We need a tracked inspection robot that climbs stairs, for plant operators and the people who run underground malls. After an alarm or at night they want to look round without sending anyone in. It's driven from far away over the mobile phone network, so the operator steers and looks, and the robot has to fit itself to the ground. They want a live picture with some sense of depth, 300° round, and from 25° below level to 80° above. Figure on five robots a year.

It has to go up and down ordinary public stairs, 150 mm rise by 300 mm tread, and plant flights up to 35°. It must get through a 550 mm gap and under a 700 mm beam, stay within 1.8 m long when it runs flat, and turn round on a 1.6 m square landing. Keep it under 70 kg so four people can carry it. On the level I want at least 1.5 km/h. A charge should last 2.5 hours at 230 W average. Sites have chargers for 25.6 V packs, so use that voltage, and let people change the pack without tools. There must be a stop button anyone can hit, and when it's hit on a stair the robot has to stay where it is. It works indoors, in dust and on damp floors, but nobody will hose it.

We have our own mills, lathes, saws and an assembly bench. Outside we can call on the usual firms for castings, sheet metal, welding, mouldings, vacuum forming, rubber, 3D printing, gears, painting, anodising and circuit boards, and on the catalogue houses for drives and bearings.

# The design

**What the stairs and the landing ask**

I size for the full 70 kg, or 687 N.
- Climbing 35° takes 687 × sin 35° = 394 N of belt pull.
- Nosings on a 150 × 300 stair lie 335 mm apart along the slope.
- At the top of a flight the belly must pass over the edge. At the foot the tail must not dig in.
- A 1.6 m landing is shorter than a long stair climber's turning circle.

**Four rocking track units**

| Choice | Option | At the brief's limits | Result |
|---|---|---|---|
| Running gear | One rigid track each side, 1,625 mm long | Sweeps a 1,676 mm circle; tips through 35° at once at the crest | Out |
| | Main tracks plus flippers | A second 46 mm pulley each side makes 472 mm into more than 560 mm | Out |
| | Four rocking units | Ends lift for turning; fits both slopes at a crest | Chosen |
| Rocking point | At the inner pulley | 343 N × 636 mm × cos 45° = 154 N·m with the unit down, against 145 available | Out |
| | A third of the way along | 343 N × 426 mm × cos 45° = 103 N·m | Chosen |
| Swing drive | Gearbox on the pivot | Blocks the way for the motor's leads | Out |
| | Screw actuator as a strut | Leaves the pivot hollow; holds without power | Chosen |

Each unit has 636 mm between pulley centres, so its flat run always reaches at least one nosing. The pivots stand 606 mm apart. A tube joins the left and right units into one frame, so two actuators share each pair's load. The price is that a pair cannot twist to suit a floor that differs from left to right.

**Half the width, layer by layer**

From the middle: chassis plate to 96 mm, a lane for strut and track motor to 154, inner crawler plate to 160, belt space to 210, outer plate to 214, cover to 236. The lane is 58 mm wide and takes a 45 mm motor.

**Belly and tail**

At a crest the two belt planes meet midway between the pivots. For 35° that point lies 303 × tan 17.5° − 83.5 / cos 17.5° = 8 mm above the pivots. The belly is at 24 mm, so 16 mm remains; on a 150 × 300 stair it is 38 mm. The chassis plates' edges stand 4 mm proud of the floor as skids.

The tail holds the battery and ends 226 mm behind the rear pivot. Its corner reaches the belt plane at 27.6° of swing. The public stair can ask 26.6°. On steeper flights the controller must hold the rear pair at 27°, standing on its outer pulleys.

**Swing: ±45°**

The strut's lever is 117 mm at level and 73 mm with the unit fully down. Two 1,000 N actuators give 234 and 145 N·m. Half the weight on the outer pulleys asks 146 and 103 N·m. The full swing uses 172 of the 175 mm stroke.

The pivot is a hollow 42CrMo4 shaft in two 25 × 47 × 12 bearings. With half the weight on one belt, 95 mm outside the outer bearing, and the strut's 1,500 N peak 36 mm outside it, these two loads add up to at most 33 + 54 = 87 N·m. The 25 mm shaft with its 18.25 mm bore has a section modulus of 1,100 mm³, so they make at most 79 MPa before the notch at the step to 30 mm, where fatigue is still to be worked out.

**Track drive**

A 150 W motor with a 33:1 head gives 8.5 N·m. A 16:24 bevel pair raises that to about 12 N·m at the axle after losses. The drive pulley has 58 teeth of 8 mm, a 73.8 mm pitch radius:
- pull: 4 × 12 / 0.0738 = 650 N, against 394 N;
- speed: 100 / 1.5 = 66.7 rpm, or 1.86 km/h;
- holding: the 0.4 N·m spring brakes give 0.4 × 33 × 1.5 = 19.8 N·m an axle, about 1,070 N in all.

A slip coupling set at 15 N·m guards the gears. A polyethylene rail backs the lower run. Without it, a 343 N nosing load in mid-span against 500 N of belt tension would want about 110 mm of sag, and the frame is in the way. The belt's back stands 2.4 mm outside the pulley flanges, so nosings meet rubber.

**Camera head**

Two cameras 62 mm apart give depth. The pan servo's 0.6 N·m becomes 0.9 through 32:48 gears, over ±170°. Tilt runs from −30° to +90° through a toothed belt.

The post sets the tilt axis 146 mm above the front roof. A line of sight 25° down drops 300 × tan 25° = 140 mm before it passes the roof's front edge; with a post 40 mm shorter the roof would hide what lies more than about 19° down.

A 4 W lamp on the front of the pan housing turns with the cameras, as night rounds can't count on the site's lights. It doesn't tilt, so it is a wide one: 400 lm over 120° make 400 / π = 127 cd ahead, or 5 lx at 5 m. At 80° up, 127 × cos 80° = 22 cd remain, or 3.5 lx on a ceiling 2.5 m away.

Straight ahead the front roof cuts this light off. The lamp's middle stands 71 mm above the roof and 264 mm behind its front edge, so the light goes no more than 15° down and meets a level floor 538 × 264 / 71 = 2,000 mm ahead of the lamp. The nearer floor, which the cameras see more than about 17° down, stays in shadow.

**Making five a year**

No piece justifies a hard mould. The covers need only a simple forming tool.

| Pieces | Material | Process and what it asks |
|---|---|---|
| Chassis plates, crawler plates | 6061-T6 | Laser cut; all but the outer crawler plates then have their registers bored |
| Floor, hatches, electronics tray | 5052-H32 | Laser cut and folded; 3 mm inside bends |
| Gear case, strut post, fork, brackets, servo mount | 6061-T6 | Milled from block; open pockets |
| Idlers, pivot and pinion housings, axle caps, pivot spacers | 6061-T6 | Turned; seats reached from the ends |
| Drive pulley | 6061-T6, anodised | Milled; rounded tooth tips |
| Pivot and pinion shafts, trunnion pins | 42CrMo4 | Turned |
| Drive and idler axles | C45 | Turned |
| Hull shells, camera housings, battery well | PA12 | Printed in nylon powder; about 3 mm walls |
| Crawler covers / their blocks | ABS | Vacuum formed, with draft / sawn and tapped |
| Belt rails | HDPE | Sawn and milled |

Motors, actuators, bevel gears, belts, bearings, servos, cameras, lamp, computer, modem and battery are bought.

**Power, stop and leads**

The pack holds 25.6 V × 25 Ah = 640 Wh. Four units at their peak draw 4 × (12.8 + 6) = 75 A, under an 80 A fuse. The stop button's two contacts break the contactor coil and the rail that feeds brakes, gate drivers and drive controllers. The brakes therefore close even while the motors generate.

Motor leads pass through a 16 mm sleeve in each pivot, plugs included. Each actuator lead has a service loop in the side panel. Camera and lamp leads rise through the hollow pan spindle.

**Assembly and service**

Chassis first, then floor, belly pans, actuators, skirts and the four bench-built units. Each unit slides into its pivot, and its lock nut goes on through an opening in the floor, which a hatch closes. Electronics, upper shells, camera deck and roof follow. Two thumb screws free the rear lid, and the battery lifts out by its handle.

**Check against the brief**

| Target | Verdict |
|---|---|
| 150 × 300 stair | Geometry met: 38 mm at the crest, but only 1° of swing to spare at the foot; climbing to be tested |
| 35° flight | Pull and crest met; the foot, with the rear pair held at 27°, to be tested |
| 550 mm gap | Met: 472 mm |
| 700 mm beam | Met: 675 mm at the worst camera tilt, tracks flat |
| 1.8 m length | Met: 1,625 mm |
| 1.6 m landing | Swept circle 1,435 mm with the ends lifted 45°; balance on the inner pulleys, 309 mm apart, to be tested |
| 70 kg | Working figure 55 kg, but a first tally by piece gives 63 kg; under the limit either way, to be weighed |
| 1.5 km/h | Met: 1.86 km/h |
| 2.5 h at 230 W, 25.6 V | Met on capacity with a new pack: 575 of 640 Wh, so one that has aged below 90% must be replaced; average draw, with the lamp's 4 W in it, to be tested |
| View | Travel and line of sight met, light by night missed in part. Travel is 340° round, −30° to +90°. At 25° down the line of sight clears the front roof by 146 − 140 = 6 mm and, at the rear edges of the 300° asked, the lid by 139 − 254 × tan 25° = 21 mm. Farther round to the rear the lid still hides the floor. By night the front roof keeps the lamp's light off the floor more than about 17° down straight ahead; a second lamp, on the nose, must be added before release, within the 230 W, and the model still lacks it. How far the picture carries by the lamp alone is to be tested |
| Stop and hold on a stair | Button met: on top of the left shoulder, open to a hand from all sides. Brake force met; grip of the lugs on wet nosings to be tested |
| Pack changed without tools | Met |
| Dust and damp floors | To be tested: bearings are sealed, but the hull breathes through slots, so filters there or a coating on the boards must be settled before release |
| Fits itself to the ground; phone link | Lengthwise fit and link to be tested. Fit across is missed where the floor differs from left to right: the cross tubes must go, so that each unit swings alone, and each actuator must be sized anew to carry its unit without help, unless the buyer says that the sites don't need it; that answer isn't in yet |

One more limit: the front and rear belts clear each other by 19 mm when level. Both idlers run out 10 mm would close that gap, so their slots stop each at 6 mm, which leaves 19 − 2 × 6 = 7 mm. A belt that needs more must be changed.

design.py (build123d, millimetres) builds the pieces and their assembly, and ends with product, the parts list, where each made piece names the folder of its shop programs. Its other words: bodies: what moves as one, the first standing still; joins: how the copies of a body hold; joints: a tree, each at 0 in the pose drawn; loops: pins that close a linkage; couples: gears, screws, belts and cables; rolls: how it runs on the floor; cables: drawn only; order: each copy with the way it comes from, and how far; show: about six seconds of the product at work; along: threaded on before the wire is fixed; yearly: how many are made in a year; spec: the ratings, loads, sizes and flows of such a product; drives: what moves each axis. Part 1 of 4:

FILE: design.py
"""Four-crawler stair-climbing inspection robot: a narrow hull on two rocking pairs of crawler units, with a pan-tilt camera pair."""

import functools
import math

from build123d import *


# Body coordinates: X forward, Y to the left, Z up, the origin midway between the four pivots.
# Crawler coordinates: x outward from the pivot, z up; sizes named _Y are distances from the middle plane.

# ---------------------------------------------------------------- axes and pose
PIVOT_X = 303  # each unit rocks about a point a third of the way from its idler to its drive pulley
DRIVE_X = 426
IDLER_X = -210
SWING = 45  # each way from level; positive lifts the outer end
FRONT_ANGLE = -3.5
REAR_ANGLE = -20
PAN_X = 32
PAN_RANGE = 170
TILT_Z = 530  # high enough to look 25 degrees down over the front cap
TILT_ANGLE = -10
TILT_RANGE = (-30, 90)

# ---------------------------------------------------------------- fasteners and fits
# Screws in metal are set with medium thread lock.
PITCH = {3: 0.5, 4: 0.7, 5: 0.8, 6: 1, 8: 1.25}  # ISO coarse threads
CLEAR = {3: 3.4, 4: 4.5, 5: 5.5, 6: 6.6, 8: 9}  # ISO 273 medium
SINK = 2.24  # ISO 10642 head over thread diameter
SLIP = 0.04  # comes off every spigot and pin
LEAD_IN = 0.5
CENTRE_HOLE = 3  # 60 degrees, for the tailstock
BEARINGS = {"6001": (12, 28, 8, 17.1), "6002": (15, 32, 9, 20.4), "6004": (20, 42, 12, 27), "6005": (25, 47, 12, 32), "6804": (20, 32, 7, 23.8)}  # ISO 15: bore, outside, width; inner ring
GRIP = 0.02  # N7: comes off every bearing seat in a housing
SEAT = 0.01  # added to a bearing seat on a shaft (m5); comes off one that slides (g6)
# DIN 471: groove, ring, groove width, back, lug height and width, gap, plier hole
CIRCLIPS = {12: (11.5, 1, 1.1, 1.8, 3.3, 3.2, 2.6, 1.7), 15: (14.3, 1, 1.1, 2.2, 3.6, 3.3, 3, 1.7), 17: (16.2, 1, 1.1, 2.3, 3.8, 3.4, 3.3, 1.7), 20: (19, 1.2, 1.3, 2.6, 4, 4, 3.6, 2)}
KEYS = {12: (4, 25, 2.5, 1.8), 17: (5, 16, 3, 2.3), 20: (6, 32, 3.5, 2.8)}  # DIN 6885 A: width, length, depth in shaft and in hub
DOWEL = (6, 16)  # ISO 8735, m6, with an M4 thread to draw it
DOWEL_SEAT, DOWEL_PASS = 5.99, 6.02  # reamed: tight in post and gear case, sliding in the plate
DOWEL_DEPTH = 11

# ---------------------------------------------------------------- track belt, HTD 8M
BELT_PITCH = 8
BELT_TEETH = 217
BELT_W = 40
BELT_Y = 185
BELT_LAND = 0.686  # pitch line to the pulley's tips
BELT_TOOTH = (2.7, 1.3, 3.1)  # half width at root and tip, depth
BELT_BACK = 4.6  # thick enough to keep a stair nosing off the flanges and the lips of the rail
LUGS = 62
LUG = (5, 4, 5)  # half width at root and tip, height
PULLEY_TEETH = 58
PITCH_R = PULLEY_TEETH * BELT_PITCH / (2 * math.pi)
TRACK_R = PITCH_R + BELT_BACK + LUG[2]
PULLEY_D = round(2 * (PITCH_R - BELT_LAND), 1)
PULLEY_W = 46
GROOVE_D, GROOVE_DEPTH, TIP_R = 5.25, 3.6, 1  # ISO 13050 H8M
GROOVE_R = PULLEY_D / 2 - GROOVE_DEPTH + GROOVE_D / 2
FLANGE_D = 152
FLANGE_T = 2
FLANGE_BORE = 122
FLANGE_BOLT_R = 66
FLANGE_THREAD = 8
DRUM_W = PULLEY_W - 2 * FLANGE_T
WEB_T = 3
PULLEY_DISH = (36, 124)  # hub and rim
IDLER_DISH = (50, 134)
IDLER_D = round(PULLEY_D - 2 * BELT_TOOTH[2], 1)
IDLER_PLAY = 0.1  # at each side
SHIM = (28, 2)  # DIN 988

# ---------------------------------------------------------------- crawler frame
INNER_Y, INNER_T = 154, 6
OUTER_Y, OUTER_T = 210, 4
FRAME_GAP = OUTER_Y - INNER_Y - INNER_T
FRAME_H = 55  # half height
FRAME_END = -170
OUTER_END = 338
MIDDLE_X = (DRIVE_X + IDLER_X) / 2
SPACER = 16
RAIL_SCREWS = (-66, 66)  # from the middle; the ends of the rail are free to grow with heat
SPACER_AT = [(MIDDLE_X + x, j * (FRAME_H - SPACER / 2)) for x in (-200, *RAIL_SCREWS, 200) for j in (-1, 1)]
END_THREAD = 14  # M6 in the ends of spacers and cross members
RAIL_L, RAIL_W, RAIL_H = 488, 58, 20
RAIL_BEVEL = 30
RAIL_GROOVE = (43, 5.2)
RAIL_RAMP = (202, 15)  # where the floor of the groove and its lips begin to rise, and their angle: they lead in a belt that a nosing has lifted
RAIL_RECESS = (13, 3)  # the screws' heads lie this deep under the sliding face, which may wear
FORK_H = 30
FORK_TIP, FORK_ROOT, FORK_SHOULDER, FORK_END = IDLER_X - 15, -127, -112, -45
FORK_PLAY = 0.1
FORK_WINDOW = (-116, -74, 30)
TAKE_UP = (-6, 20)  # the idler's travel: out to tension the belt to 500 N, in to slip it over the flanges
LOCK_X = -62
JACK_L = 50

# ---------------------------------------------------------------- crawler cover
COVER_H = 120
COVER_Y, COVER_DEPTH = 215, 21
COVER_R = 11
COVER_WALL = 2.4
COVER_DRAFT = 3
BLOCK_X = (-115, 290)
BLOCK = (16, 96)
BLOCK_H = COVER_Y + COVER_DEPTH - COVER_WALL - OUTER_Y - OUTER_T
COVER_SCREWS = [(x, j * 32) for x in BLOCK_X for j in (-1, 1)]
COVER_THREAD = 14

# ---------------------------------------------------------------- pivot
PLATE_Y, PLATE_T = 90, 6
FACE_Y = PLATE_Y + PLATE_T
PIVOT_D = 30
PIVOT_BORE = 18.25  # the motor's plugs pass through slot and sleeve
PIVOT_END, PIVOT_TIP = 25, 200
PIVOT_THREAD = (25, 1.5, 10.5)  # M25 x 1.5 and its length
PIVOT_FLANGE = (64, 6)
PIVOT_BOLT_R = 24
SLEEVE_T = 1  # nylon, bonded into both hollow shafts
PIVOT_SLEEVE = (18, 140)
PAN_SLEEVE_D = 14
CABLE_SLOT = (180, 28, 16)  # middle, length, width
HOUSING_END = 42
HOUSING_D = 61
HOUSING_SPIGOT = 56
HOUSING_FLANGE = (81, 6)
HOUSING_BOLT_R = 35.5
ENCODER_R = 27
ENCODER_T = 8
NUT_T = 7

# ---------------------------------------------------------------- swing strut
LANE_Y = 126  # struts and track drives lie between hull and belts
TRUNNION = (-35, 120)  # from the pivot, on the body
EYE = (225, 100)  # from the pivot, on the crawler
STRUT_SHUT, STRUT_STROKE = 163, 175
STRUT_TUBE = (28, -110, 145)  # diameter, from, to
STRUT_ROD = 20
STRUT_MOTOR = (40, 35, 148)  # diameter, drop, end
STRUT_HEAD = (-16, 20, 36)  # from, to, width
PIN_D = 10
TRUNNION_PINS = (24.5, 14)  # inner and outer, under their flanges; the inner one also locates the bracket on the chassis
PIN_FLANGE, PIN_BOLT_R = (24, 3), 8.5  # three M3 keep each pin from walking and turning
PIN_RELIEF = 28  # in the inner plate's edge, where the outer flange comes with the unit right down
SWING_STOP = SWING + 1  # where the strut's end switches stop the unit
STRUT_GLAND = (-45, 9, 19)  # where the lead leaves the tube: place, diameter, top
BRACKET_W = 24
BRACKET_Y = (107.5, 144.5, 151.5)  # its gap and its outer face
BRACKET_Z = (-13, 32, 43)  # tips of the legs, under the web, top
BRACKET_BOLTS = (18, 37)
POST_T = 20
POST_IN = 103
POST_H = 50
POST_TOP = (108, 120, 132, 140)  # faces of the two ears
POST_BOLT_Z, POST_DOWEL_Z = 38, 24
POST_THREAD = 16

# ---------------------------------------------------------------- track drive
MOTOR_D, MOTOR_L = 45, 175
MOTOR_PILOT = 26
MOTOR_BOLT_R = 19
MOTOR_SHAFT = (12, 48)
MOTOR_X = EYE[0] - POST_T / 2
MOTOR_KEY_X = 249.5
COUPLING_X = (236, 312)
COUPLING_HUB = 28
MODULE = 2  # bevel pair
PINION_TEETH, WHEEL_TEETH = 16, 24
BEVEL_FACE = 9
PINION_BACK, WHEEL_BACK = 38, 30  # mounting distances
PINION_D, PINION_HUB = 12, 25
PINION_PIN = (5, DRIVE_X - PINION_BACK + 6)
PIN_L = 24
PINION_SHAFT = (283, DRIVE_X - 17)
PINION_KEY_X = 298
CASE_R = 36
CASE_Y = 100
CASE_X = DRIVE_X - 50
CASE_ROOM = (54, 144)  # diameter and floor
CASE_SPIGOT = 50
CASE_BOLT_R = 31.5
CASE_DOWEL = (-41, 26)
NECK_X = (320, DRIVE_X - PINION_BACK - 2)  # the pinion housing
NECK_D, NECK_SPIGOT, NECK_DEPTH = 34, 38, 32
NECK_FLANGE = (55, 6)
NECK_BOLT_R = 23.5
TUBE_D, TUBE_WALL = 54, 2.5  # the cross tube ties the left and the right unit into one frame
TUBE_SEAT, TUBE_PLAY = 50, 0.2  # bored at both ends; its play at each shoulder
AXLE_CAP = (58, 82, 38)  # end, shoulder and bore of its spigot
AXLE_CAP_FLANGE = 6
CAP_BEARING_Y = 80
TUBE_SCREW_Y, TUBE_SCREWS = 70, (0, 120, 240)
WHEEL_FRONT = 11  # from the cone's apex to the shoulder

# ---------------------------------------------------------------- chassis
BELLY_Z, BELLY_X = 24, 234  # between the pivots the belly clears the crest of a flight of 35 degrees
LOBE_Z, LOBE_END, LOBE_RAMP = -47, 348, 60  # round each pivot
FLOOR_T, FLOOR_INSET = 1.5, 4  # the edges of the plates stand proud of floor, hatches and screws as skids
FLOOR_END = LOBE_END - 1
HATCH_OPENING = (52, 62, 42)  # in each lobe: from its bend along the flat and up the ramp, half width. A hook spanner swings a third of a turn on the pivots' lock nuts
HATCH_LAP = (11, 22)  # at the ends and at the sides
HATCH_SCREW_AT = (42, 54)  # from the bend, and from the middle
FLOOR_FLANGE = (215, 27)  # half length, height
BEND_R, SHEET_R = 3, 5  # inside a bend, and on a free corner
RELIEF = 3
DECK_Z, DECK_T = 290, 3
DECK_TOP = DECK_Z + DECK_T
DECK_X = (-444, 262)
DECK_W = 190
TRAY_Z, TRAY_T = 120, 2
TRAY, TRAY_FLANGE = (490, 178), 20  # its folded edges keep its first mode far above the 18 Hz of the lugs
MEMBER = 16
LOWER_X, UPPER_X = 200, 190
MEMBER_HOLE_Y = 55
BRACES = [(274, 96), (FLOOR_END - FLOOR_T - MEMBER / 2, 52)]  # they carry the moments of strut and pivot across the hull
TAIL_MEMBER = (-415, BRACES[1][1])  # the battery stands on it and on the rear brace
MEMBER_AT = [TAIL_MEMBER] + [(i * x, z) for x, z in [*BRACES, (LOWER_X, TRAY_Z - MEMBER / 2), (UPPER_X, DECK_Z - MEMBER / 2)] for i in (-1, 1)]
TRAY_SCREWS = [(i * LOWER_X, j * MEMBER_HOLE_Y) for i in (-1, 1) for j in (-1, 1)]
DECK_SCREWS = [(i * UPPER_X, j * MEMBER_HOLE_Y) for i in (-1, 1) for j in (-1, 1)]
FLOOR_SCREWS = [(x, 42) for x in (-190, -60, 60, 190)]
CHASSIS_TOP = [(LOBE_END, 28, 2), (385, 28, 8), (408, 105, 20), (318, DECK_Z, 10), (-425, DECK_Z, 15), (-470, 160, 30), (-515, 45, 20), (-515, 28, 3), (-LOBE_END, 28, 2)]  # the plates run on into the tail's corner, and back it
CHASSIS_WINDOWS = [  # all lie behind shells
    [(-116, 56), (116, 56), (116, 98), (-116, 98)],
    [(-130, 118), (130, 118), (130, 266), (-130, 266)],
    [(-292, 85), (-292, 262), (-388, 262), (-406, 250), (-438, 156), (-438, 85)],
    [(292, 85), (378, 85), (338, 168), (292, 168)],
    [(266, 192), (325, 192), (300, 252), (266, 252)],
]
WINDOW_R = 10
CHASSIS_POCKETS = [(*sorted((i * x0, i * x1)), z0, z1) for i in (-1, 1) for x0, x1, z0, z1 in ((150, 246, 56, 96), (164, 244, 128, 268))]  # from inside; the wall stays shut beside the belts
POCKET_FLOOR = 2
BATTERY = (120, 160, 290)  # it stands in the tail, and lifts out by its handle when the rear lid is off
BATTERY_X = -368
BATTERY_HANDLE = (16, 110, 26, 8)  # width, length, height, bar
BATTERY_SOCKET = (14, 40, 22, 266)  # depth, width, height, above the base
BATTERY_PLAY = 0.5
WELL_Z, WELL_H, WELL_FLOOR = TAIL_MEMBER[1] + MEMBER / 2, 30, 4
WELL_DRAIN = (50, 120)
WELL_SCREWS = [(TAIL_MEMBER[0] - BATTERY_X, j * MEMBER_HOLE_Y) for j in (-1, 1)]
BATTERY_Z = WELL_Z + WELL_FLOOR
PAD, PAD_X = (30, 60), -335  # foam on the battery, pressed by the rear lid
PAD_T, PAD_SQUEEZE = 8, 2.4
PAD_TOP = BATTERY_Z + BATTERY[2] + PAD_T - PAD_SQUEEZE
CLINCH = (5.4, 7.9, 2)  # M4 self-clinching nut: hole, body, height
FLOOR_CLINCH_NUT = (6.4, 8.7, 2)  # M5
EAR_T = 3  # the bought boxes stand on two ears: middle, distance between the screws, and whether these lie across
CONTACTOR = ((-250, 52), 58, True)
FUSE = ((-250, -52), 58, True)
BUSBAR = ((70, 0), 96, True)
COMPUTER = ((-60, 0), 136, True)  # it hangs under the tray
CHOPPER = ((230, 0), 126, True)  # it hangs under the deck, which takes its heat
MODEM = ((-76, -38), 112, False)
ANTENNA = ((40, 58), 96, False)
GROMMET_HOLE = 20
DECK_GROMMETS, DECK_GROMMET_BORE = [(-213, 0), (-165, 0)], 17
SIDE_GROMMET_BORE = 10
TRAY_WINDOWS = [(i * 180 - 46, i * 180 + 46, j * 26 - 20, j * 26 + 20) for i in (-1, 1) for j in (-1, 1)] + [(-90, 0, -35, 35), (19, 44, -35, 35)]  # under the boards; the last takes the computer's leads
TIE_STRAP, TIE_HEAD, TIE_EYE = (3.6, 1.2), (6.4, 8.8, 4.6), (4.4, 1.8)  # cable tie with a screw eye
MOTOR_LEAD, HALL_LEAD, STRUT_LEAD = 6, 4.5, 5
STRUT_TIE_AT = (155, 205)
STRUT_LOOP_R = 3 * STRUT_LEAD  # of the service loop in the side panel's hollow

# ---------------------------------------------------------------- boards
BOARD_T = 1.6
STANDOFF = (4.2, 8)
BOARD_Z = TRAY_Z + STANDOFF[1]
BOARD_INSET = 5
DRIVE_BOARD = (124, 82)
DRIVE_BOARD_AT = (180, 42)
DRIVE_PLUGS = {"power": (-53, 6), "motor": (-8, 33), "strut": (36, 33), "halls": (55, -8), "angle": (36, -35), "bus in": (-38, -35), "bus out": (-19, -35)}
CONTROL_BOARD = (120, 100)
CONTROL_BOARD_X = -45
CONTROL_PLUGS = {"supply": (51, -20), "stop": (51, 20), "coil": (25, 42), "computer": (-51, 15), "pan": (-25, 42), "tilt": (0, 42), "lamp": (0, -42), "front bus": (20, -42), "rear bus": (-20, -42)}

# ---------------------------------------------------------------- shells
WALL = 3
HULL_Y, SIDE_Y = 100, 146
SEAM = 0.3
WAIST_Z, ROOF_Z = 88, 325
NOSE_ROWS = [(WAIST_Z, 464), (115, 471), (150, 462), (200, 436), (260, 404), (ROOF_Z, 369)]  # height, front
NOSE_R, NOSE_CROWN = 44, 10
BELLY_FRONT = 440
CAP_X, CAP_FRONT, CAP_TOP, CAP_R = 126, 338, 384, 14
LID_X, LID_TOP = -142, 391
# The tail's corner comes down to the plane of the rear belts at 27 degrees of swing: at the foot of a flight the controller stays under that, and the rear pair stands on its drive pulleys.
TAIL_PROFILE = [(-529, BELLY_Z, 0), (LID_X, BELLY_Z, 0), (LID_X, LID_TOP, 19), (-410, LID_TOP, 80), (-492, 270, 250), (-529, 150, 350)]
TAIL_R = 18
SHELL_EDGE, SHELL_CUT = 215, 255  # where nose and tail end, above the cut-outs and in them
BRACKET_NOTCH = (282, 104, 166)
SIDE_ROWS = [(WAIST_Z, -243, 226, 258), (206, -240, 219, 253), (260, -234, 211, 243), (ROOF_Z, -219, 200, 225)]  # height, rear, front at the side and at the hull
SIDE_R = 15
FRONT_CUT, REAR_CUT = (157, 204), (-175, 190)
VENT = (-10, 106, 78, 10)  # middle, length, height
SHOULDER_TOP, SHOULDER_IN, SHOULDER_R = 344, 84, 13
SKIRT_L = 316
BULKHEAD_X, BULKHEAD_T = 149, 2  # walls and ceilings in panels and skirts that shut the hull off from the cut-outs
APRON_GAP, APRON_NOTCH = 0.5, (10, 28)  # lid and cap reach down to the deck; the notch passes the modem's lead
NOSE_SCREWS = [(292, 272), (348, 186)]
TAIL_SCREWS = [(-400, 272), (-448, 130)]
NOSE_PAN_SCREWS = [(272, 62), (365, 56)]
TAIL_PAN_SCREWS = [(-272, 62), (-440, 56)]
SIDE_SCREWS = [(140, 102), (-143, 180), (143, 272), (-143, 272)]
SKIRT_SCREWS = [(-131, 56), (131, 56)]
SHOULDER_SCREWS = [(x, j * 75) for x in (-110, 108) for j in (-1, 1)]
LID_SCREW, CAP_SCREW = (-321, 315), (280, 315)
INSERT = (5, 6)  # M4 heat-set insert
SWITCH_AT, SWITCH_D = (-203, 250), (30, 35)  # thread and bezel
SIDE_GROMMETS = [(i * SWITCH_AT[0], SWITCH_AT[1]) for i in (1, -1)]
PLUG_AT, PLUG_D = (-312, 152), (32, 41)  # a blanking plug: hole and head
SOCKET_AT, SOCKET_D = (60, 250), (24, 41)  # on the left flank, outside the sweep of the units
STOP_AT, STOP_D = (-25, 115), 22  # the stop button stands on the left shoulder, far from the belts and open to a hand from all sides
STOP_RIBS = 50  # apart, under the shoulder: they take the blow
STOP_COLLAR, STOP_HEAD = (29.5, 11), (40, 19, 39)
STOP_THREAD, STOP_DEEP = 13, 47

# ---------------------------------------------------------------- camera mast
MAST_D, MAST_TOP = 52, 416
MAST_FLANGE = (82, 5)
MAST_SPIGOT = 40
MAST_BOLT_R = 35
SPINDLE_BORE, SPINDLE_END = 14.25, 272
SPINDLE_FLANGE = (40, 4)
SPINDLE_BOLT_R = 16
PAN_STOP = (22.5, 10, 6.5, 3)  # a spring pin in the post: from the axis, length, depth of its hole, diameter
PAN_LUG = (20.5, 29, 4)  # under the pan housing: from, to, width. It meets the pin 1 degree past the range, which guards the cables and homes the servo
FLAT = 0.5  # depth of flats for set screws
PAN_MODULE, PAN_TEETH, PAN_PINION_TEETH = 1, 48, 32
PAN_CENTRES = PAN_MODULE * (PAN_TEETH + PAN_PINION_TEETH) / 2
PAN_BACKLASH = 0.08
GEAR_Z = (274, 280)
SET_Z = 284.5
PAN_HUBS = (32, 18)
SERVO = (28.5, 46.5, 34, 11.25)  # width, length, depth, end to shaft
SERVO_SHAFT = (6, 20)
SERVO_BOLT, SERVO_ROW = 10.5, 17  # two pairs of M3 in its face
SERVO_HOLE = 10
MOUNT = (28, 64, 42, 4)  # width, length, gap between the legs, floor
MOUNT_Z = 268
MOUNT_BOLT_Y = 26.5
BOX_X, BOX_Y, BOX_Z = (-34, 26), 62, (MAST_TOP + 1 + SPINDLE_FLANGE[1], 483)
BOX_R, BOX_WALL, BOX_FLOOR = 7, 2.5, 4
BOX_VENT = (24, 3, 475)  # length, height, middle
LAMP, LAMP_BOX, LAMP_Z = ((0, 0), 94, True), (30, 80, 16), 455  # it stands on two ears on the front of the pan housing
LAMP_LEAD_Y = -16
BOX_SCREWS = [(x, j * (BOX_Y - BOX_R)) for x in (BOX_X[0] + BOX_R, BOX_X[1] - BOX_R) for j in (-1, 1)]
TOWER_R, TOWER_Y, TOWER_ROOM = 17, 10, (14.5, 5)
TILT_PITCH, TILT_TEETH, TILT_CENTRES = 3, 24, 66  # HTD 3M
TILT_BELT_W = 6
TILT_PULLEY_W, SERVO_HUB = 9, (16, 5.5)  # the hub brings its set screw out from under the belt
TILT_SHAFT = (8, 20)  # diameter, half length
BUSH = (10, 5.5, 15, 1)
EYE_X, EYE_Y, EYE_H = (-34, 47, 57), (11.5, 51), 44  # camera housing: rear, lip, peak of the hood
EYE_R = 7
TILT_LUG = (-29, -18, 3, TOWER_R + 1)  # on each camera housing: from, to, inner end, underside. It meets the tower 2 degrees past the range
HOOD = (34, 2.5)  # where it widens, and to what
CAMERA = (31, 9, 42)  # side, rear, lens
CAMERA_Y = 31
CAMERA_SCREWS = (14, 26)
PANE_T = 2
LEAD_Z = 470


def sind(a):
    return math.sin(math.radians(a))


def cosd(a):
    return math.cos(math.radians(a))


def tand(a):
    return math.tan(math.radians(a))


def circle_of(r, count, start=0):
    return [(r * cosd(start + 360 * k / count), r * sind(start + 360 * k / count)) for k in range(count)]


def ears(unit):
    (x, y), span, across = unit
    return [(x, y + j * span / 2) if across else (x + j * span / 2, y) for j in (-1, 1)]


def tied(bundle):
    """The middle of a bundle, from the eye of its cable tie."""
    return bundle / 2 + TIE_HEAD[2] + TIE_EYE[0], 0, (bundle + TIE_STRAP[1] + TIE_HEAD[0]) / 2


def belly(inset, end):
    """The front half of the hull's lower edge, moved inward by inset: the top and the foot of the ramp, and the end of the lobe."""
    x = BELLY_X + inset * tand(LOBE_RAMP / 2)
    return [(x, BELLY_Z + inset), (x + (BELLY_Z - LOBE_Z) / tand(LOBE_RAMP), LOBE_Z + inset), (end, LOBE_Z + inset)]


def mirrored(half):
    """A front half of (x, z, corner radius) with its rear half before it."""
    return [(-x, z, r) for x, z, r in half[::-1]] + half


def corners(size):
    return [(i * (size[0] / 2 - BOARD_INSET), j * (size[1] / 2 - BOARD_INSET)) for i in (-1, 1) for j in (-1, 1)]


PIVOT_BOLTS = circle_of(PIVOT_BOLT_R, 4, 45)
PIN_BOLTS = circle_of(PIN_BOLT_R, 3, 90)
HOUSING_BOLTS = circle_of(HOUSING_BOLT_R, 4, 45)
FLANGE_BOLTS = circle_of(FLANGE_BOLT_R, 6)
ENCODER_BOLTS = circle_of(ENCODER_R, 2)
CASE_BOLTS = circle_of(CASE_BOLT_R, 4, 45)
MOTOR_BOLTS = circle_of(MOTOR_BOLT_R, 4, 45)
NECK_BOLTS = circle_of(NECK_BOLT_R, 2)
MAST_BOLTS = circle_of(MAST_BOLT_R, 3)
SPINDLE_BOLTS = circle_of(SPINDLE_BOLT_R, 6)
SERVO_BOLTS = circle_of(SERVO_BOLT, 2, 90)
TILT_SERVO_BOLTS = [(-SERVO_ROW, y) for _, y in SERVO_BOLTS]  # clear of the pulley
SHELL_SCREWS = NOSE_SCREWS + TAIL_SCREWS + NOSE_PAN_SCREWS + TAIL_PAN_SCREWS + SIDE_SCREWS + SKIRT_SCREWS
STANDOFFS = [(i * DRIVE_BOARD_AT[0] + x, j * DRIVE_BOARD_AT[1] + y) for i in (1, -1) for j in (-1, 1) for x, y in corners(DRIVE_BOARD)]
STANDOFFS += [(CONTROL_BOARD_X + x, y) for x, y in corners(CONTROL_BOARD)]
PULLEY_Y = BELT_Y - PULLEY_W / 2
DRUM_Y = BELT_Y - DRUM_W / 2
AXLE_BEARING_Y = INNER_Y + INNER_T - BEARINGS["6004"][2]
WHEEL_KEY_Y = LANE_Y - (WHEEL_FRONT + WHEEL_BACK) / 2


# ================================================================ sketches and hole forms that many pieces use
UP = (Align.CENTER, Align.CENTER, Align.MIN)
DOWN = (Align.CENTER, Align.CENTER, Align.MAX)
CUT = Mode.SUBTRACT


def outline(points, plane=Plane.XY):
    """A face through (x, y) or (x, y, corner radius)."""
    spots, ends = [Vector(p[0], p[1]) for p in points], []
    for k, p in enumerate(points):
        here, r = spots[k], p[2] if len(p) > 2 else 0
        a, b = (spots[k - 1] - here).normalized(), (spots[(k + 1) % len(spots)] - here).normalized()
        half = a.get_angle(b) / 2
        run = r * cosd(half) / sind(half)
        ends.append((here + a * run, here + (a + b).normalized() * (r / sind(half) - r) if r else None, here + b * run))
    edges = []
    for (start, middle, end), following in zip(ends, ends[1:] + ends[:1]):
        if middle is not None:
            edges.append(Edge.make_three_point_arc(start, middle, end))
        if (following[0] - end).length > 1e-6:
            edges.append(Edge.make_line(end, following[0]))
    face = Face(Wire(edges))
    return plane * (face if face.normal_at().Z > 0 else -face)


def box_of(x0, x1, y0, y1, r=0):
    return [(x0, y0, r), (x1, y0, r), (x1, y1, r), (x0, y1, r)]


def side_plane(y):
    """X and Z at that y; its normal points to -y."""
    return Plane.XZ.offset(-y)


def stepped(start, *steps):
    """A turned contour from z = start through (diameter, end z) or (diameter, end z, chamfer at its start, chamfer at its end), as (radius, z).
    A chamfer takes from the radius; a negative one adds to it, as in a bore."""
    points = []
    for d, end, *breaks in steps:
        a, b = breaks or (0, 0)
        points += [(d / 2 - a, start), (d / 2, start + abs(a))] if a else [(d / 2, start)]
        points += [(d / 2, end - abs(b)), (d / 2 - b, end)] if b else [(d / 2, end)]
        start = end
    return [p for k, p in enumerate(points) if not k or math.dist(p, points[k - 1]) > 1e-6]


def half_section(outside, inside=None):
    """The face between two turned contours, to revolve about Z."""
    return outline(outside + (inside or [(0, outside[0][1]), (0, outside[-1][1])])[::-1], Plane.XZ)


@functools.cache
def tapped(m, depth):
    """A blind tapped hole down from the origin, with the drilled room under its thread."""
    core = m - PITCH[m]
    floor = -depth - 2.5 * PITCH[m]
    return Solid.revolve(outline([(0, 0), (m / 2, 0), (m / 2, -depth), (core / 2, -depth), (core / 2, floor), (0, floor - 0.3 * core)], Plane.XZ), 360, Axis.Z)


@functools.cache
def dowel_seat():
    """A blind reamed hole down from the origin."""
    r = DOWEL_SEAT / 2
    return Solid.revolve(outline([(0, 0), (r, 0), (r, -DOWEL_DEPTH), (r - 0.1, -DOWEL_DEPTH), (r - 0.1, -DOWEL_DEPTH - 0.5), (0, -DOWEL_DEPTH - 0.5 - 0.6 * (r - 0.1))], Plane.XZ), 360, Axis.Z)


@functools.cache
def sunk(m, depth):
    """A countersunk clearance hole down from the origin, for ISO 10642."""
    head, shank = SINK * m / 2, CLEAR[m] / 2
    return Solid.revolve(outline([(0, 1), (head, 1), (head, 0), (shank, shank - head), (shank, -depth), (0, -depth)], Plane.XZ), 360, Axis.Z)


def pin_lead_in():
    """The chamfer of a trunnion pin's hole, down from the origin; it clears the corner under the pin's flange."""
    return Solid.revolve(outline([(0, 0), (PIN_D / 2 + LEAD_IN, 0), (0, -PIN_D / 2 - LEAD_IN)], Plane.XZ), 360, Axis.Z)


def centre_hole(z):
    """In the end of a shaft that begins at z."""
    return outline([(0, z), (CENTRE_HOLE / 2, z), (0, z + CENTRE_HOLE * cosd(30))], Plane.XZ)


def facing(point, way):
    """The place at point whose Z looks along way."""
    return Location(Plane(point, z_dir=way))


def keyseat(d, z):
    """The sketch of a DIN 6885 seat on a shaft along Z, at the floor of the seat, toward +X."""
    w, length, deep, _ = KEYS[d]
    return outline(box_of(-w / 2, w / 2, z - length / 2, z + length / 2, w / 2), Plane.YZ.offset(d / 2 - deep))


def grooved(d, groove, end, *breaks):
    """Steps of a shaft of diameter d as far as end, with a DIN 471 groove that begins at groove."""
    a, b = breaks or (0, 0)
    return [(d, groove, a, 0), (CIRCLIPS[round(d)][0], groove + CIRCLIPS[round(d)][2]), (d, end, 0, b)]


def press_seat(d, start, end):
    """Steps of a shaft: relieved as far as start, so that a bearing of bore d slides up to its seat, and tight from there to end."""
    return [(d + SEAT - 2 * LEAD_IN, start), (d + SEAT, end, LEAD_IN, 0)]


def spur_outline(teeth, phase, plane):
    """Involute teeth of PAN_MODULE, 20 degrees, with a tooth at phase."""
    pitch = PAN_MODULE * teeth / 2
    base, root, tip = pitch * cosd(20), pitch - 1.25 * PAN_MODULE, pitch + PAN_MODULE
    involute = lambda r: math.degrees(math.sqrt(max(r * r / base**2 - 1, 0)) - math.acos(min(base / r, 1)))
    half = lambda r: 90 / teeth - math.degrees(PAN_BACKLASH / 2 / pitch) + involute(pitch) - involute(r)
    at = lambda r, a: Vector(r * cosd(a), r * sind(a))
    edges = []
    for k in range(teeth):
        a, b = phase + 360 * k / teeth, phase + 360 * (k + 1) / teeth
        edges.append(Edge.make_three_point_arc(*(at(r, a - half(r)) for r in (root, pitch, tip))))
        edges.append(Edge.make_three_point_arc(at(tip, a - half(tip)), at(tip, a), at(tip, a + half(tip))))
        edges.append(Edge.make_three_point_arc(*(at(r, a + half(r)) for r in (tip, pitch, root))))
        edges.append(Edge.make_line(at(root, a + half(root)), at(root, b - half(root))))
    return plane * Face(Wire(edges))


# ================================================================ turned contours, along Z
C = LEAD_IN
PIVOT_SHAFT_OUT = stepped(PIVOT_END, (25, PIVOT_END + PIVOT_THREAD[2], 1, 0), (22.6, PIVOT_END + PIVOT_THREAD[2] + 3), (25 - SEAT, FACE_Y), (PIVOT_D, INNER_Y - PIVOT_FLANGE[1]),
                          (PIVOT_FLANGE[0], INNER_Y, C, C), (PIVOT_D - SLIP, PIVOT_TIP, 0, 1))
PIVOT_SHAFT_IN = stepped(PIVOT_END, (PIVOT_BORE, PIVOT_TIP, -C, -C))
PIVOT_SPACER_OUT = stepped(HOUSING_END + 12, (31, HOUSING_END + 24), (41, FACE_Y - 24), (31, FACE_Y - 12))
PIVOT_SPACER_IN = stepped(HOUSING_END + 12, (25.2, FACE_Y - 12, -C, -C))
PIVOT_HOUSING_OUT = stepped(HOUSING_END, (HOUSING_D, PLATE_Y - HOUSING_FLANGE[1], C, 0), (HOUSING_FLANGE[0], PLATE_Y, C, C), (HOUSING_SPIGOT - SLIP, FACE_Y, 0, C))
PIVOT_HOUSING_IN = stepped(HOUSING_END, (47 - GRIP, HOUSING_END + 12, -C, 0), (42, FACE_Y - 12), (47 - GRIP, FACE_Y, 0, -C))
DRIVE_PULLEY_IN = stepped(0, (20, DRUM_W, -C, -C))
IDLER_OUT = stepped(0, (FLANGE_D, FLANGE_T), (IDLER_D, PULLEY_W - FLANGE_T), (FLANGE_D, PULLEY_W))
IDLER_IN = stepped(0, (42 - GRIP, 12 + IDLER_PLAY, -C, 0), (37, PULLEY_W - 12 - IDLER_PLAY), (42 - GRIP, PULLEY_W, 0, -C))
IDLER_AXLE_OUT = stepped(0, (20 - SEAT, FRAME_GAP, C, C))
WHEEL_CLIP_Y = LANE_Y - WHEEL_BACK - CIRCLIPS[17][2]
DRIVE_AXLE_OUT = stepped(CAP_BEARING_Y - 4, *grooved(15 - SEAT, CAP_BEARING_Y - CIRCLIPS[15][2], CAP_BEARING_Y, C, 0)[:2], (15 + SEAT, CAP_BEARING_Y + 9.5), *grooved(17 - SEAT, WHEEL_CLIP_Y, LANE_Y - WHEEL_FRONT, C, 0),
                         *press_seat(20, AXLE_BEARING_Y - 1, INNER_Y + INNER_T), (26, DRUM_Y), *grooved(20 - SEAT, DRUM_Y + DRUM_W, DRUM_Y + DRUM_W + 4, 0, C))
AXLE_CAP_OUT = stepped(AXLE_CAP[0], (TUBE_SEAT - SLIP, AXLE_CAP[1], 1, 0), (TUBE_D, CASE_Y - AXLE_CAP_FLANGE), (2 * CASE_R, CASE_Y, C, 0), (CASE_ROOM[0] - SLIP, CASE_Y + 3, 0, C))
AXLE_CAP_IN = stepped(AXLE_CAP[0], (AXLE_CAP[2], CAP_BEARING_Y, -C, 0), (32 - GRIP, CAP_BEARING_Y + 9, -C, 0), (28, CAP_BEARING_Y + 12), (TUBE_D - 2 * TUBE_WALL, CASE_Y + 3))
TUBE_END = AXLE_CAP[1] - TUBE_PLAY
CROSS_TUBE_OUT = stepped(-TUBE_END, (TUBE_D, TUBE_END))
CROSS_TUBE_IN = stepped(-TUBE_END, (TUBE_SEAT, 1 - AXLE_CAP[0], -C, 0), (TUBE_D - 2 * TUBE_WALL, AXLE_CAP[0] - 1), (TUBE_SEAT, TUBE_END, 0, -C))
PINION_HOUSING_OUT = stepped(NECK_X[0], (NECK_D, CASE_X - NECK_FLANGE[1], C, 0), (NECK_FLANGE[0], CASE_X, C, 0), (NECK_SPIGOT - SLIP, NECK_X[1], 0, C))
PINION_HOUSING_IN = stepped(NECK_X[0], (28 - GRIP / 2, NECK_X[0] + 8, -C, 0), (25, NECK_X[1] - 9), (32 - GRIP / 2, NECK_X[1], 0, -C))
PINION_SHAFT_OUT = stepped(PINION_SHAFT[0], *grooved(PINION_D - SEAT, NECK_X[0] - CIRCLIPS[PINION_D][2], NECK_X[0], C, 0)[:2], (PINION_D + SEAT, NECK_X[0] + 8.5), *press_seat(15, NECK_X[1] - 10, NECK_X[1]),
                           (19, DRIVE_X - PINION_BACK), (PINION_D - SEAT, PINION_SHAFT[1], 0, C))
MAST_OUT = stepped(DECK_Z, (MAST_SPIGOT - 0.3, DECK_TOP, C, 0), (MAST_FLANGE[0], DECK_TOP + MAST_FLANGE[1], 0, C), (MAST_D, MAST_TOP, 0, 1))
MAST_IN = stepped(DECK_Z, (32 - GRIP, DECK_Z + 7, -C, 0), (29, MAST_TOP - 7), (32 - GRIP, MAST_TOP, 0, -C))
SPINDLE_OUT = stepped(SPINDLE_END, (20 - SEAT, MAST_TOP, C, 0), (23.6, MAST_TOP + 1), (SPINDLE_FLANGE[0], BOX_Z[0], 0, C))
SPINDLE_IN = stepped(SPINDLE_END, (SPINDLE_BORE, BOX_Z[0], -1, -1))
PAN_GEAR_OUT = stepped(GEAR_Z[0], (PAN_MODULE * (PAN_TEETH + 2), GEAR_Z[1]), (PAN_HUBS[0], DECK_Z - 1, 0, C), (23.6, DECK_Z))
PAN_GEAR_IN = stepped(GEAR_Z[0], (20, DECK_Z, -C, -C))
PAN_PINION_OUT = stepped(GEAR_Z[0], (PAN_MODULE * (PAN_PINION_TEETH + 2), GEAR_Z[1]), (PAN_HUBS[1], MOUNT_Z + SERVO_SHAFT[1], 0, C))
PAN_PINION_IN = stepped(GEAR_Z[0], (SERVO_SHAFT[0], MOUNT_Z + SERVO_SHAFT[1]))
TILT_SHAFT_OUT = stepped(-TILT_SHAFT[1], (TILT_SHAFT[0] - SLIP, TILT_SHAFT[1], 0.3, 0.3))
AXLE_THREAD = 14  # M6, in the idler axle
TILT_THREAD = 11  # M4, in the tilt shaft
ENCODER_THREAD = 8
CASE_THREAD = 12
BRACKET_THREAD = 16
LOCK_THREAD = 15
MOUNT_THREAD = 10


# ================================================================ crawler unit: Z runs outboard, X along the unit
INNER_OUTLINE = [(FRAME_END, FRAME_H - 20, 6), (FRAME_END + 30, FRAME_H, 20), (CASE_X, FRAME_H, 20), (DRIVE_X - 12, CASE_R, 20), (DRIVE_X + CASE_R, CASE_R, CASE_R)]
OUTER_OUTLINE = [(FRAME_END, FRAME_H - 20, 6), (FRAME_END + 30, FRAME_H, 20), (OUTER_END, FRAME_H, 10)]
FORK_SLOT = [(FORK_SHOULDER + TAKE_UP[1] + 5, FORK_H / 2 + FORK_PLAY, 2), (FRAME_END, FORK_H / 2 + FORK_PLAY, 1)]
POST_BOLTS = [(EYE[0], j * POST_BOLT_Z) for j in (-1, 1)]
POST_DOWELS = [(EYE[0], j * POST_DOWEL_Z) for j in (-1, 1)]
DOWELS = [(DRIVE_X + CASE_DOWEL[0], CASE_DOWEL[1])] + POST_DOWELS  # they bring motor and pinion into line
PIN_RELIEFS = [(TRUNNION[0] * cosd(SWING_STOP) - TRUNNION[1] * sind(SWING_STOP), j * (TRUNNION[0] * sind(SWING_STOP) + TRUNNION[1] * cosd(SWING_STOP))) for j in (-1, 1)]  # one plate serves left and right
ACCESS_D = 10
OUTER_WINDOWS = [(-34, 30), (54, 162), (186, 272)]  # a spanner reaches the jack screw through the first


def frame_outline(half):
    half = FORK_SLOT + half
    return outline(half + [(x, -y, r) for x, y, r in half[::-1]])


def make_inner_plate():
    with BuildPart() as plate:
        extrude(frame_outline(INNER_OUTLINE), INNER_T)
        with BuildSketch():
            add(outline(box_of(42, 200, -32, 32, WINDOW_R)))  # lightens it and lets the motor's cable through
            add(outline(box_of(250, 318, -20, 20, WINDOW_R)))
            with Locations(*PIN_RELIEFS):
                Circle(PIN_RELIEF / 2)
            with Locations((LOCK_X + sum(TAKE_UP) / 2, 0)):
                SlotCenterToCenter(TAKE_UP[1] - TAKE_UP[0], CLEAR[6])
        extrude(amount=INNER_T, mode=CUT)
        for d, spots in ((PIVOT_D, [(0, 0)]), (CASE_SPIGOT, [(DRIVE_X, 0)]), (CLEAR[5], PIVOT_BOLTS), (CLEAR[6], SPACER_AT), (CLEAR[8], POST_BOLTS), (DOWEL_PASS, DOWELS),
                         (ACCESS_D, COVER_SCREWS), (4, [(DRIVE_X + x, y) for x, y in CASE_BOLTS])):
            with Locations(*spots):
                Cylinder(d / 2, INNER_T, align=UP, mode=CUT)
    return plate.part


def make_outer_plate():
    with BuildPart() as plate:
        extrude(frame_outline(OUTER_OUTLINE), OUTER_T)
        with BuildSketch():
            for x0, x1 in OUTER_WINDOWS:
                add(outline(box_of(x0, x1, -POST_BOLT_Z, POST_BOLT_Z, WINDOW_R)))
            with Locations(*POST_BOLTS):
                Circle(ACCESS_D / 2)
            with Locations((LOCK_X + sum(TAKE_UP) / 2, 0)):
                SlotCenterToCenter(TAKE_UP[1] - TAKE_UP[0], CLEAR[6])
        extrude(amount=OUTER_T, mode=CUT)
        for d, spots in ((CLEAR[6], SPACER_AT), (CLEAR[4], COVER_SCREWS)):
            with Locations(*spots):
                Cylinder(d / 2, OUTER_T, align=UP, mode=CUT)
    return plate.part


def make_crawler_spacer():
    with BuildPart() as spacer:
        Box(SPACER, SPACER, FRAME_GAP)
        with Locations(*(facing((0, 0, j * FRAME_GAP / 2), (0, 0, j)) for j in (-1, 1))):
            add(tapped(6, END_THREAD), mode=CUT)
        Cylinder(5 / 2, SPACER, rotation=(90, 0, 0), mode=CUT)  # M5, for the rail
    return spacer.part


RAIL_SEAT = RAIL_GROOVE[1] - RAIL_H + RAIL_RECESS[1]


def make_belt_rail():
    """It backs the lower run between the pulleys, as stair nosings load the belt at single points. Z up, its top at 0."""
    back, floor = RAIL_H * tand(RAIL_BEVEL), RAIL_GROOVE[1] - RAIL_H
    ramp, angle = RAIL_RAMP
    with BuildPart() as rail:
        extrude(outline([(-RAIL_L / 2, 0), (back - RAIL_L / 2, -RAIL_H), (RAIL_L / 2 - back, -RAIL_H), (RAIL_L / 2, 0)], Plane.XZ), RAIL_W / 2, both=True)
        for z, wide in ((floor, RAIL_GROOVE[0]), (-RAIL_H, RAIL_W)):  # the groove, then the lips
            extrude(outline(mirrored([(ramp, z, 0), (RAIL_L / 2, z + (RAIL_L / 2 - ramp) * tand(angle), 0), (RAIL_L / 2, -RAIL_H - 1, 0)]), Plane.XZ), wide / 2, both=True, mode=CUT)
        with Locations(*(facing((x, 0, RAIL_SEAT), (0, 0, -1)) for x in RAIL_SCREWS)):
            Cylinder(RAIL_RECESS[0] / 2, RAIL_RECESS[1], align=UP, mode=CUT)
            add(sunk(5, RAIL_H), mode=CUT)
    return rail.part


FORK_Z = (-INNER_T, FORK_PLAY, FRAME_GAP - FORK_PLAY, FRAME_GAP + OUTER_T - 0.2)  # from the inner plate's outboard face
FORK_OUTLINE = [(FORK_TIP, FORK_Z[0], 1), (FORK_SHOULDER - 4, FORK_Z[0], 2), (FORK_SHOULDER + 2, FORK_Z[1], 6.5), (FORK_END, FORK_Z[1], 2), (FORK_END, FORK_Z[2], 2), (FORK_SHOULDER, FORK_Z[2], 6.5),
                (FORK_SHOULDER - 4, FORK_Z[3], 2), (FORK_TIP, FORK_Z[3], 1), (FORK_TIP, FRAME_GAP, 0), (FORK_ROOT, FRAME_GAP, 6.5), (FORK_ROOT, 0, 6.5), (FORK_TIP, 0, 0)]
FORK_WINDOW_OUTLINE = box_of(*FORK_WINDOW[:2], (FRAME_GAP - FORK_WINDOW[2]) / 2, (FRAME_GAP + FORK_WINDOW[2]) / 2, 6.5)


def make_tension_fork():
    """Its arms slide in the slots of both plates and carry the idler."""
    with BuildPart() as fork:
        extrude(outline(FORK_OUTLINE, Plane.XZ), FORK_H / 2, both=True)
        extrude(outline(FORK_WINDOW_OUTLINE, Plane.XZ), FORK_H / 2, both=True, mode=CUT)
        with Locations((IDLER_X, 0, FRAME_GAP / 2)):
            Cylinder(CLEAR[6] / 2, 2 * FRAME_GAP, mode=CUT)
        with Locations(facing((LOCK_X, 0, FORK_Z[1]), (0, 0, -1)), (LOCK_X, 0, FORK_Z[2])):
            add(tapped(6, LOCK_THREAD), mode=CUT)
        with Locations(facing((FORK_END, 0, FRAME_GAP / 2), (1, 0, 0))):
            Cylinder(8 / 2, FORK_END - FORK_WINDOW[1] + 1, align=DOWN, mode=CUT)  # M8, for the jack screw
    return fork.part


def make_pivot_shaft():
    middle, length, wide = CABLE_SLOT
    with BuildPart() as shaft:
        revolve(half_section(PIVOT_SHAFT_OUT, PIVOT_SHAFT_IN), Axis.Z)
        with Locations(*((x, y, INNER_Y) for x, y in PIVOT_BOLTS)):
            Cylinder(5 / 2, PIVOT_FLANGE[1], align=DOWN, mode=CUT)  # M5
        extrude(outline(box_of(-wide / 2, wide / 2, middle - length / 2, middle + length / 2, wide / 2), Plane.YZ), PIVOT_D, mode=CUT)
    return shaft.part


def make_pivot_spacer():
    """The lock nut clamps it between the inner rings; its collar keeps it in line while the shaft is out."""
    with BuildPart() as spacer:
        revolve(half_section(PIVOT_SPACER_OUT, PIVOT_SPACER_IN), Axis.Z)
    return spacer.part


def make_pivot_housing():
    with BuildPart() as housing:
        revolve(half_section(PIVOT_HOUSING_OUT, PIVOT_HOUSING_IN), Axis.Z)
        with Locations(*((x, y, PLATE_Y) for x, y in HOUSING_BOLTS)):
            Cylinder(CLEAR[5] / 2, HOUSING_FLANGE[1], align=DOWN, mode=CUT)
        with Locations(*(facing((x, y, HOUSING_END), (0, 0, -1)) for x, y in ENCODER_BOLTS)):
            add(tapped(3, ENCODER_THREAD), mode=CUT)
    return housing.part


def dishes(diameters, wide):
    """The recesses in both faces of a wheel, to revolve."""
    hub, rim = diameters
    return [outline(box_of(hub / 2, rim / 2, z, z + (wide - WEB_T) / 2), Plane.XZ) for z in (0, (wide + WEB_T) / 2)]


GROOVES = circle_of(GROOVE_R, PULLEY_TEETH)


def make_drive_pulley():
    w, _, _, deep = KEYS[20]
    with BuildPart() as pulley:
        with BuildSketch() as teeth:
            Circle(PULLEY_D / 2)
            with Locations(*GROOVES):
                Circle(GROOVE_D / 2, mode=CUT)
            fillet(teeth.vertices().filter_by(lambda v: math.hypot(v.X, v.Y) > PULLEY_D / 2 - 0.01), TIP_R)
        extrude(amount=DRUM_W)
        for room in (half_section(DRIVE_PULLEY_IN), *dishes(PULLEY_DISH, DRUM_W)):
            revolve(room, Axis.Z, mode=CUT)
        extrude(outline(box_of(0, 10 + deep, -w / 2, w / 2)), DRUM_W, mode=CUT)
        with Locations(*(facing((x, y, z), (0, 0, j)) for z, j in ((0, -1), (DRUM_W, 1)) for x, y in FLANGE_BOLTS)):
            add(tapped(3, FLANGE_THREAD), mode=CUT)
    return pulley.part


def make_pulley_flange():
    with BuildPart() as flange:
        Cylinder(FLANGE_D / 2, FLANGE_T, align=UP)
        Cylinder(FLANGE_BORE / 2, FLANGE_T, align=UP, mode=CUT)
        with Locations(*((x, y, FLANGE_T) for x, y in FLANGE_BOLTS)):
            add(sunk(3, FLANGE_T), mode=CUT)
    return flange.part


def make_idler():
    with BuildPart() as idler:
        revolve(half_section(IDLER_OUT, IDLER_IN), Axis.Z)
        for dish in dishes(IDLER_DISH, PULLEY_W):
            revolve(dish, Axis.Z, mode=CUT)
    return idler.part


def make_idler_axle():
    with BuildPart() as axle:
        revolve(half_section(IDLER_AXLE_OUT), Axis.Z)
        with Locations(facing((0, 0, 0), (0, 0, -1)), (0, 0, FRAME_GAP)):
            add(tapped(6, AXLE_THREAD), mode=CUT)
    return axle.part


def make_drive_axle():
    with BuildPart() as axle:
        revolve(half_section(DRIVE_AXLE_OUT), Axis.Z)
        revolve(centre_hole(DRIVE_AXLE_OUT[0][1]), Axis.Z, mode=CUT)
        for d, z in ((17, WHEEL_KEY_Y), (20, BELT_Y)):
            extrude(keyseat(d, z), d, mode=CUT)
    return axle.part


def round_tube(d, z):
    """The places of the cross tube's screws on the diameter d, looking outward."""
    return [facing((d / 2 * cosd(a), d / 2 * sind(a), z), (cosd(a), sind(a), 0)) for a in TUBE_SCREWS]


def make_axle_cap():
    """It shuts the gear case, holds the axle's inboard bearing and takes the cross tube on its spigot."""
    with BuildPart() as cap:
        revolve(half_section(AXLE_CAP_OUT, AXLE_CAP_IN), Axis.Z)
        with Locations(*((x, y, CASE_Y) for x, y in CASE_BOLTS)):
            Cylinder(CLEAR[4] / 2, AXLE_CAP_FLANGE, align=DOWN, mode=CUT)
        with Locations(*round_tube(TUBE_SEAT, TUBE_SCREW_Y)):
            Cylinder(5 / 2, TUBE_SEAT / 4, align=DOWN, mode=CUT)  # M5
    return cap.part

def make_cross_tube():
    with BuildPart() as tube:
        revolve(half_section(CROSS_TUBE_OUT, CROSS_TUBE_IN), Axis.Z)
        with Locations(*round_tube(TUBE_D, -TUBE_SCREW_Y), *round_tube(TUBE_D, TUBE_SCREW_Y)):
            Cylinder(CLEAR[5] / 2, 2 * TUBE_WALL, align=DOWN, mode=CUT)
    return tube.part


CASE_OUTLINE = [(CASE_X - DRIVE_X, -CASE_R, 3), (CASE_R, -CASE_R, CASE_R), (CASE_R, CASE_R, CASE_R), (CASE_X - DRIVE_X, CASE_R, 3)]
CASE_IN = stepped(CASE_Y, (CASE_ROOM[0], CASE_ROOM[1], -C, 0), (37, AXLE_BEARING_Y), (42 - GRIP, INNER_Y + INNER_T, 0, -C))


def make_gear_case():
    """The bevel pair's case, about the drive axle."""
    with BuildPart() as case:
        extrude(outline(CASE_OUTLINE, Plane.XY.offset(CASE_Y)), INNER_Y - CASE_Y)
        revolve(half_section(stepped(INNER_Y, (CASE_SPIGOT - SLIP, INNER_Y + INNER_T, 0, C))), Axis.Z)
        revolve(half_section(CASE_IN), Axis.Z, mode=CUT)
        with Locations(*((x, y, CASE_Y) for x, y in CASE_BOLTS)):
            Cylinder(CLEAR[4] / 2, INNER_Y - CASE_Y, align=UP, mode=CUT)
        with Locations(facing((CASE_X - DRIVE_X, 0, LANE_Y), (-1, 0, 0))):
            Cylinder(NECK_SPIGOT / 2, NECK_DEPTH, align=DOWN, mode=CUT)
        with Locations(*(facing((CASE_X - DRIVE_X, y, LANE_Y), (-1, 0, 0)) for y, _ in NECK_BOLTS)):
            add(tapped(4, CASE_THREAD), mode=CUT)
        with Locations((*CASE_DOWEL, INNER_Y)):
            add(dowel_seat(), mode=CUT)
    return case.part


def make_pinion_housing():
    with BuildPart() as housing:
        revolve(half_section(PINION_HOUSING_OUT, PINION_HOUSING_IN), Axis.Z)
        with Locations(*((x, y, CASE_X) for x, y in NECK_BOLTS)):
            Cylinder(CLEAR[4] / 2, NECK_FLANGE[1], align=DOWN, mode=CUT)
    return housing.part


def make_pinion_shaft():
    with BuildPart() as shaft:
        revolve(half_section(PINION_SHAFT_OUT), Axis.Z)
        revolve(centre_hole(PINION_SHAFT[0]), Axis.Z, mode=CUT)
        extrude(keyseat(PINION_D, PINION_KEY_X), PINION_D, mode=CUT)
        with Locations((0, 0, PINION_PIN[1])):
            Cylinder(PINION_PIN[0] / 2, PINION_HUB, rotation=(0, 90, 0), mode=CUT)
    return shaft.part


POST_OUTLINE = [(POST_IN, -26, 10), (POST_IN + 24, -POST_H, 8), (INNER_Y, -POST_H, 1), (INNER_Y, POST_H, 1), (POST_TOP[3], POST_H + 14, 12), (POST_TOP[3], EYE[1] + 11, 2), (POST_TOP[2], EYE[1] + 11, 0),
                (POST_TOP[2], EYE[1] - 17, 4.5), (POST_TOP[1], EYE[1] - 17, 4.5), (POST_TOP[1], EYE[1] + 11, 0), (POST_TOP[0], EYE[1] + 11, 2), (POST_TOP[0], 40, 20), (POST_IN, 22, 20)]


def make_strut_post():
    """It carries the track motor and takes the strut's eye. X outboard, Y up."""
    with BuildPart() as post:
        extrude(outline(POST_OUTLINE), POST_T / 2, both=True)
        with Locations((LANE_Y, 0)):
            Cylinder(MOTOR_PILOT / 2, POST_T, mode=CUT)
            with Locations(*MOTOR_BOLTS):
                Cylinder(CLEAR[4] / 2, POST_T, mode=CUT)
        with Locations(*(facing((INNER_Y, z, 0), (1, 0, 0)) for _, z in POST_BOLTS)):
            add(tapped(8, POST_THREAD), mode=CUT)
        with Locations(*(facing((INNER_Y, z, 0), (1, 0, 0)) for _, z in POST_DOWELS)):
            add(dowel_seat(), mode=CUT)
        with Locations(facing((LANE_Y, EYE[1], 0), (1, 0, 0))):
            Cylinder(PIN_D / 2, POST_T, align=UP, mode=CUT)
            Cylinder(8 / 2, POST_T, align=DOWN, mode=CUT)  # M8, for the shoulder screw
    return post.part


BRACKET_OUTLINE = [(FACE_Y, BRACKET_Z[0], 1), (BRACKET_Y[0], BRACKET_Z[0], 1), (BRACKET_Y[0], BRACKET_Z[1], 6.5), (BRACKET_Y[1], BRACKET_Z[1], 6.5), (BRACKET_Y[1], BRACKET_Z[0], 1),
                   (BRACKET_Y[2], BRACKET_Z[0], 1), (BRACKET_Y[2], BRACKET_Z[2], 12), (FACE_Y, BRACKET_Z[2], 1)]


def make_trunnion_bracket():
    """X outboard, Y up, about the trunnion."""
    with BuildPart() as bracket:
        extrude(outline(BRACKET_OUTLINE), BRACKET_W / 2, both=True)
        with Locations(facing((FACE_Y, 0, 0), (1, 0, 0))):
            Cylinder(PIN_D / 2, BRACKET_Y[2] - FACE_Y, align=UP, mode=CUT)
        with Locations(facing((BRACKET_Y[2], 0, 0), (1, 0, 0))):
            add(pin_lead_in(), mode=CUT)
        with Locations(*(facing((BRACKET_Y[2], v, u), (1, 0, 0)) for u, v in PIN_BOLTS)):
            Cylinder(3 / 2, BRACKET_Y[2] - BRACKET_Y[1], align=DOWN, mode=CUT)  # M3, for the outer pin's flange
        with Locations(facing((FACE_Y, BRACKET_BOLTS[0], 0), (1, 0, 0))):
            Cylinder(6 / 2, BRACKET_Y[0] - FACE_Y, align=UP, mode=CUT)  # M6
        with Locations(facing((FACE_Y, BRACKET_BOLTS[1], 0), (-1, 0, 0))):
            add(tapped(6, BRACKET_THREAD), mode=CUT)
    return bracket.part


def pin_contour(length):
    return stepped(-length, (PIN_D - SLIP, 0, C, 0), (*PIN_FLANGE, 0, C))


def trunnion_pin(length):
    """Its flange stands on z = 0."""
    with BuildPart() as pin:
        revolve(half_section(pin_contour(length)), Axis.Z)
        with Locations(*PIN_BOLTS):
            Cylinder(CLEAR[3] / 2, PIN_FLANGE[1], align=UP, mode=CUT)
    return pin.part


def make_inner_trunnion_pin():
    return trunnion_pin(TRUNNION_PINS[0])


def make_outer_trunnion_pin():
    return trunnion_pin(TRUNNION_PINS[1])


def cover_body(inset, below=0):
    """The cover's outside, or with inset the room in it. Its rim lies on z = 0."""
    with BuildPart() as body:
        with BuildSketch(Plane.XY.offset(-below)):
            SlotCenterToCenter(DRIVE_X - IDLER_X, COVER_H - 2 * inset + 2 * below * sind(COVER_DRAFT))
        extrude(amount=COVER_DEPTH - inset + below, taper=COVER_DRAFT)
        fillet(body.faces().sort_by(Axis.Z)[-1].edges(), COVER_R - inset)
    return body.part


def make_crawler_cover():
    with BuildPart() as cover:
        add(cover_body(0))
        add(cover_body(COVER_WALL, 1), mode=CUT)
    return cover.part


def make_cover_block():
    with BuildPart() as block:
        Box(*BLOCK, BLOCK_H, align=UP)
        with Locations(*(facing((0, y, 0), (0, 0, -1)) for _, y in COVER_SCREWS[:2])):
            add(tapped(4, COVER_THREAD), mode=CUT)
    return block.part


# ================================================================ chassis
CHASSIS_OUTLINE = mirrored([(x, z, 6) for x, z in belly(0, LOBE_END)]) + CHASSIS_TOP
PIVOTS = [(i * PIVOT_X, 0) for i in (-1, 1)]
TRUNNIONS = [(i * (PIVOT_X + TRUNNION[0]), TRUNNION[1]) for i in (-1, 1)]
HOUSING_HOLES = [(x + u, v) for x, _ in PIVOTS for u, v in HOUSING_BOLTS]
BRACKET_HOLES = [(x, z + v) for x, z in TRUNNIONS for v in BRACKET_BOLTS]
PIN_HOLES = [(x + u, z + v) for x, z in TRUNNIONS for u, v in PIN_BOLTS]
CHASSIS_THREADS = {5: HOUSING_HOLES, 4: SHELL_SCREWS + [(i * STRUT_TIE_AT[0], STRUT_TIE_AT[1]) for i in (-1, 1)], 3: PIN_HOLES}
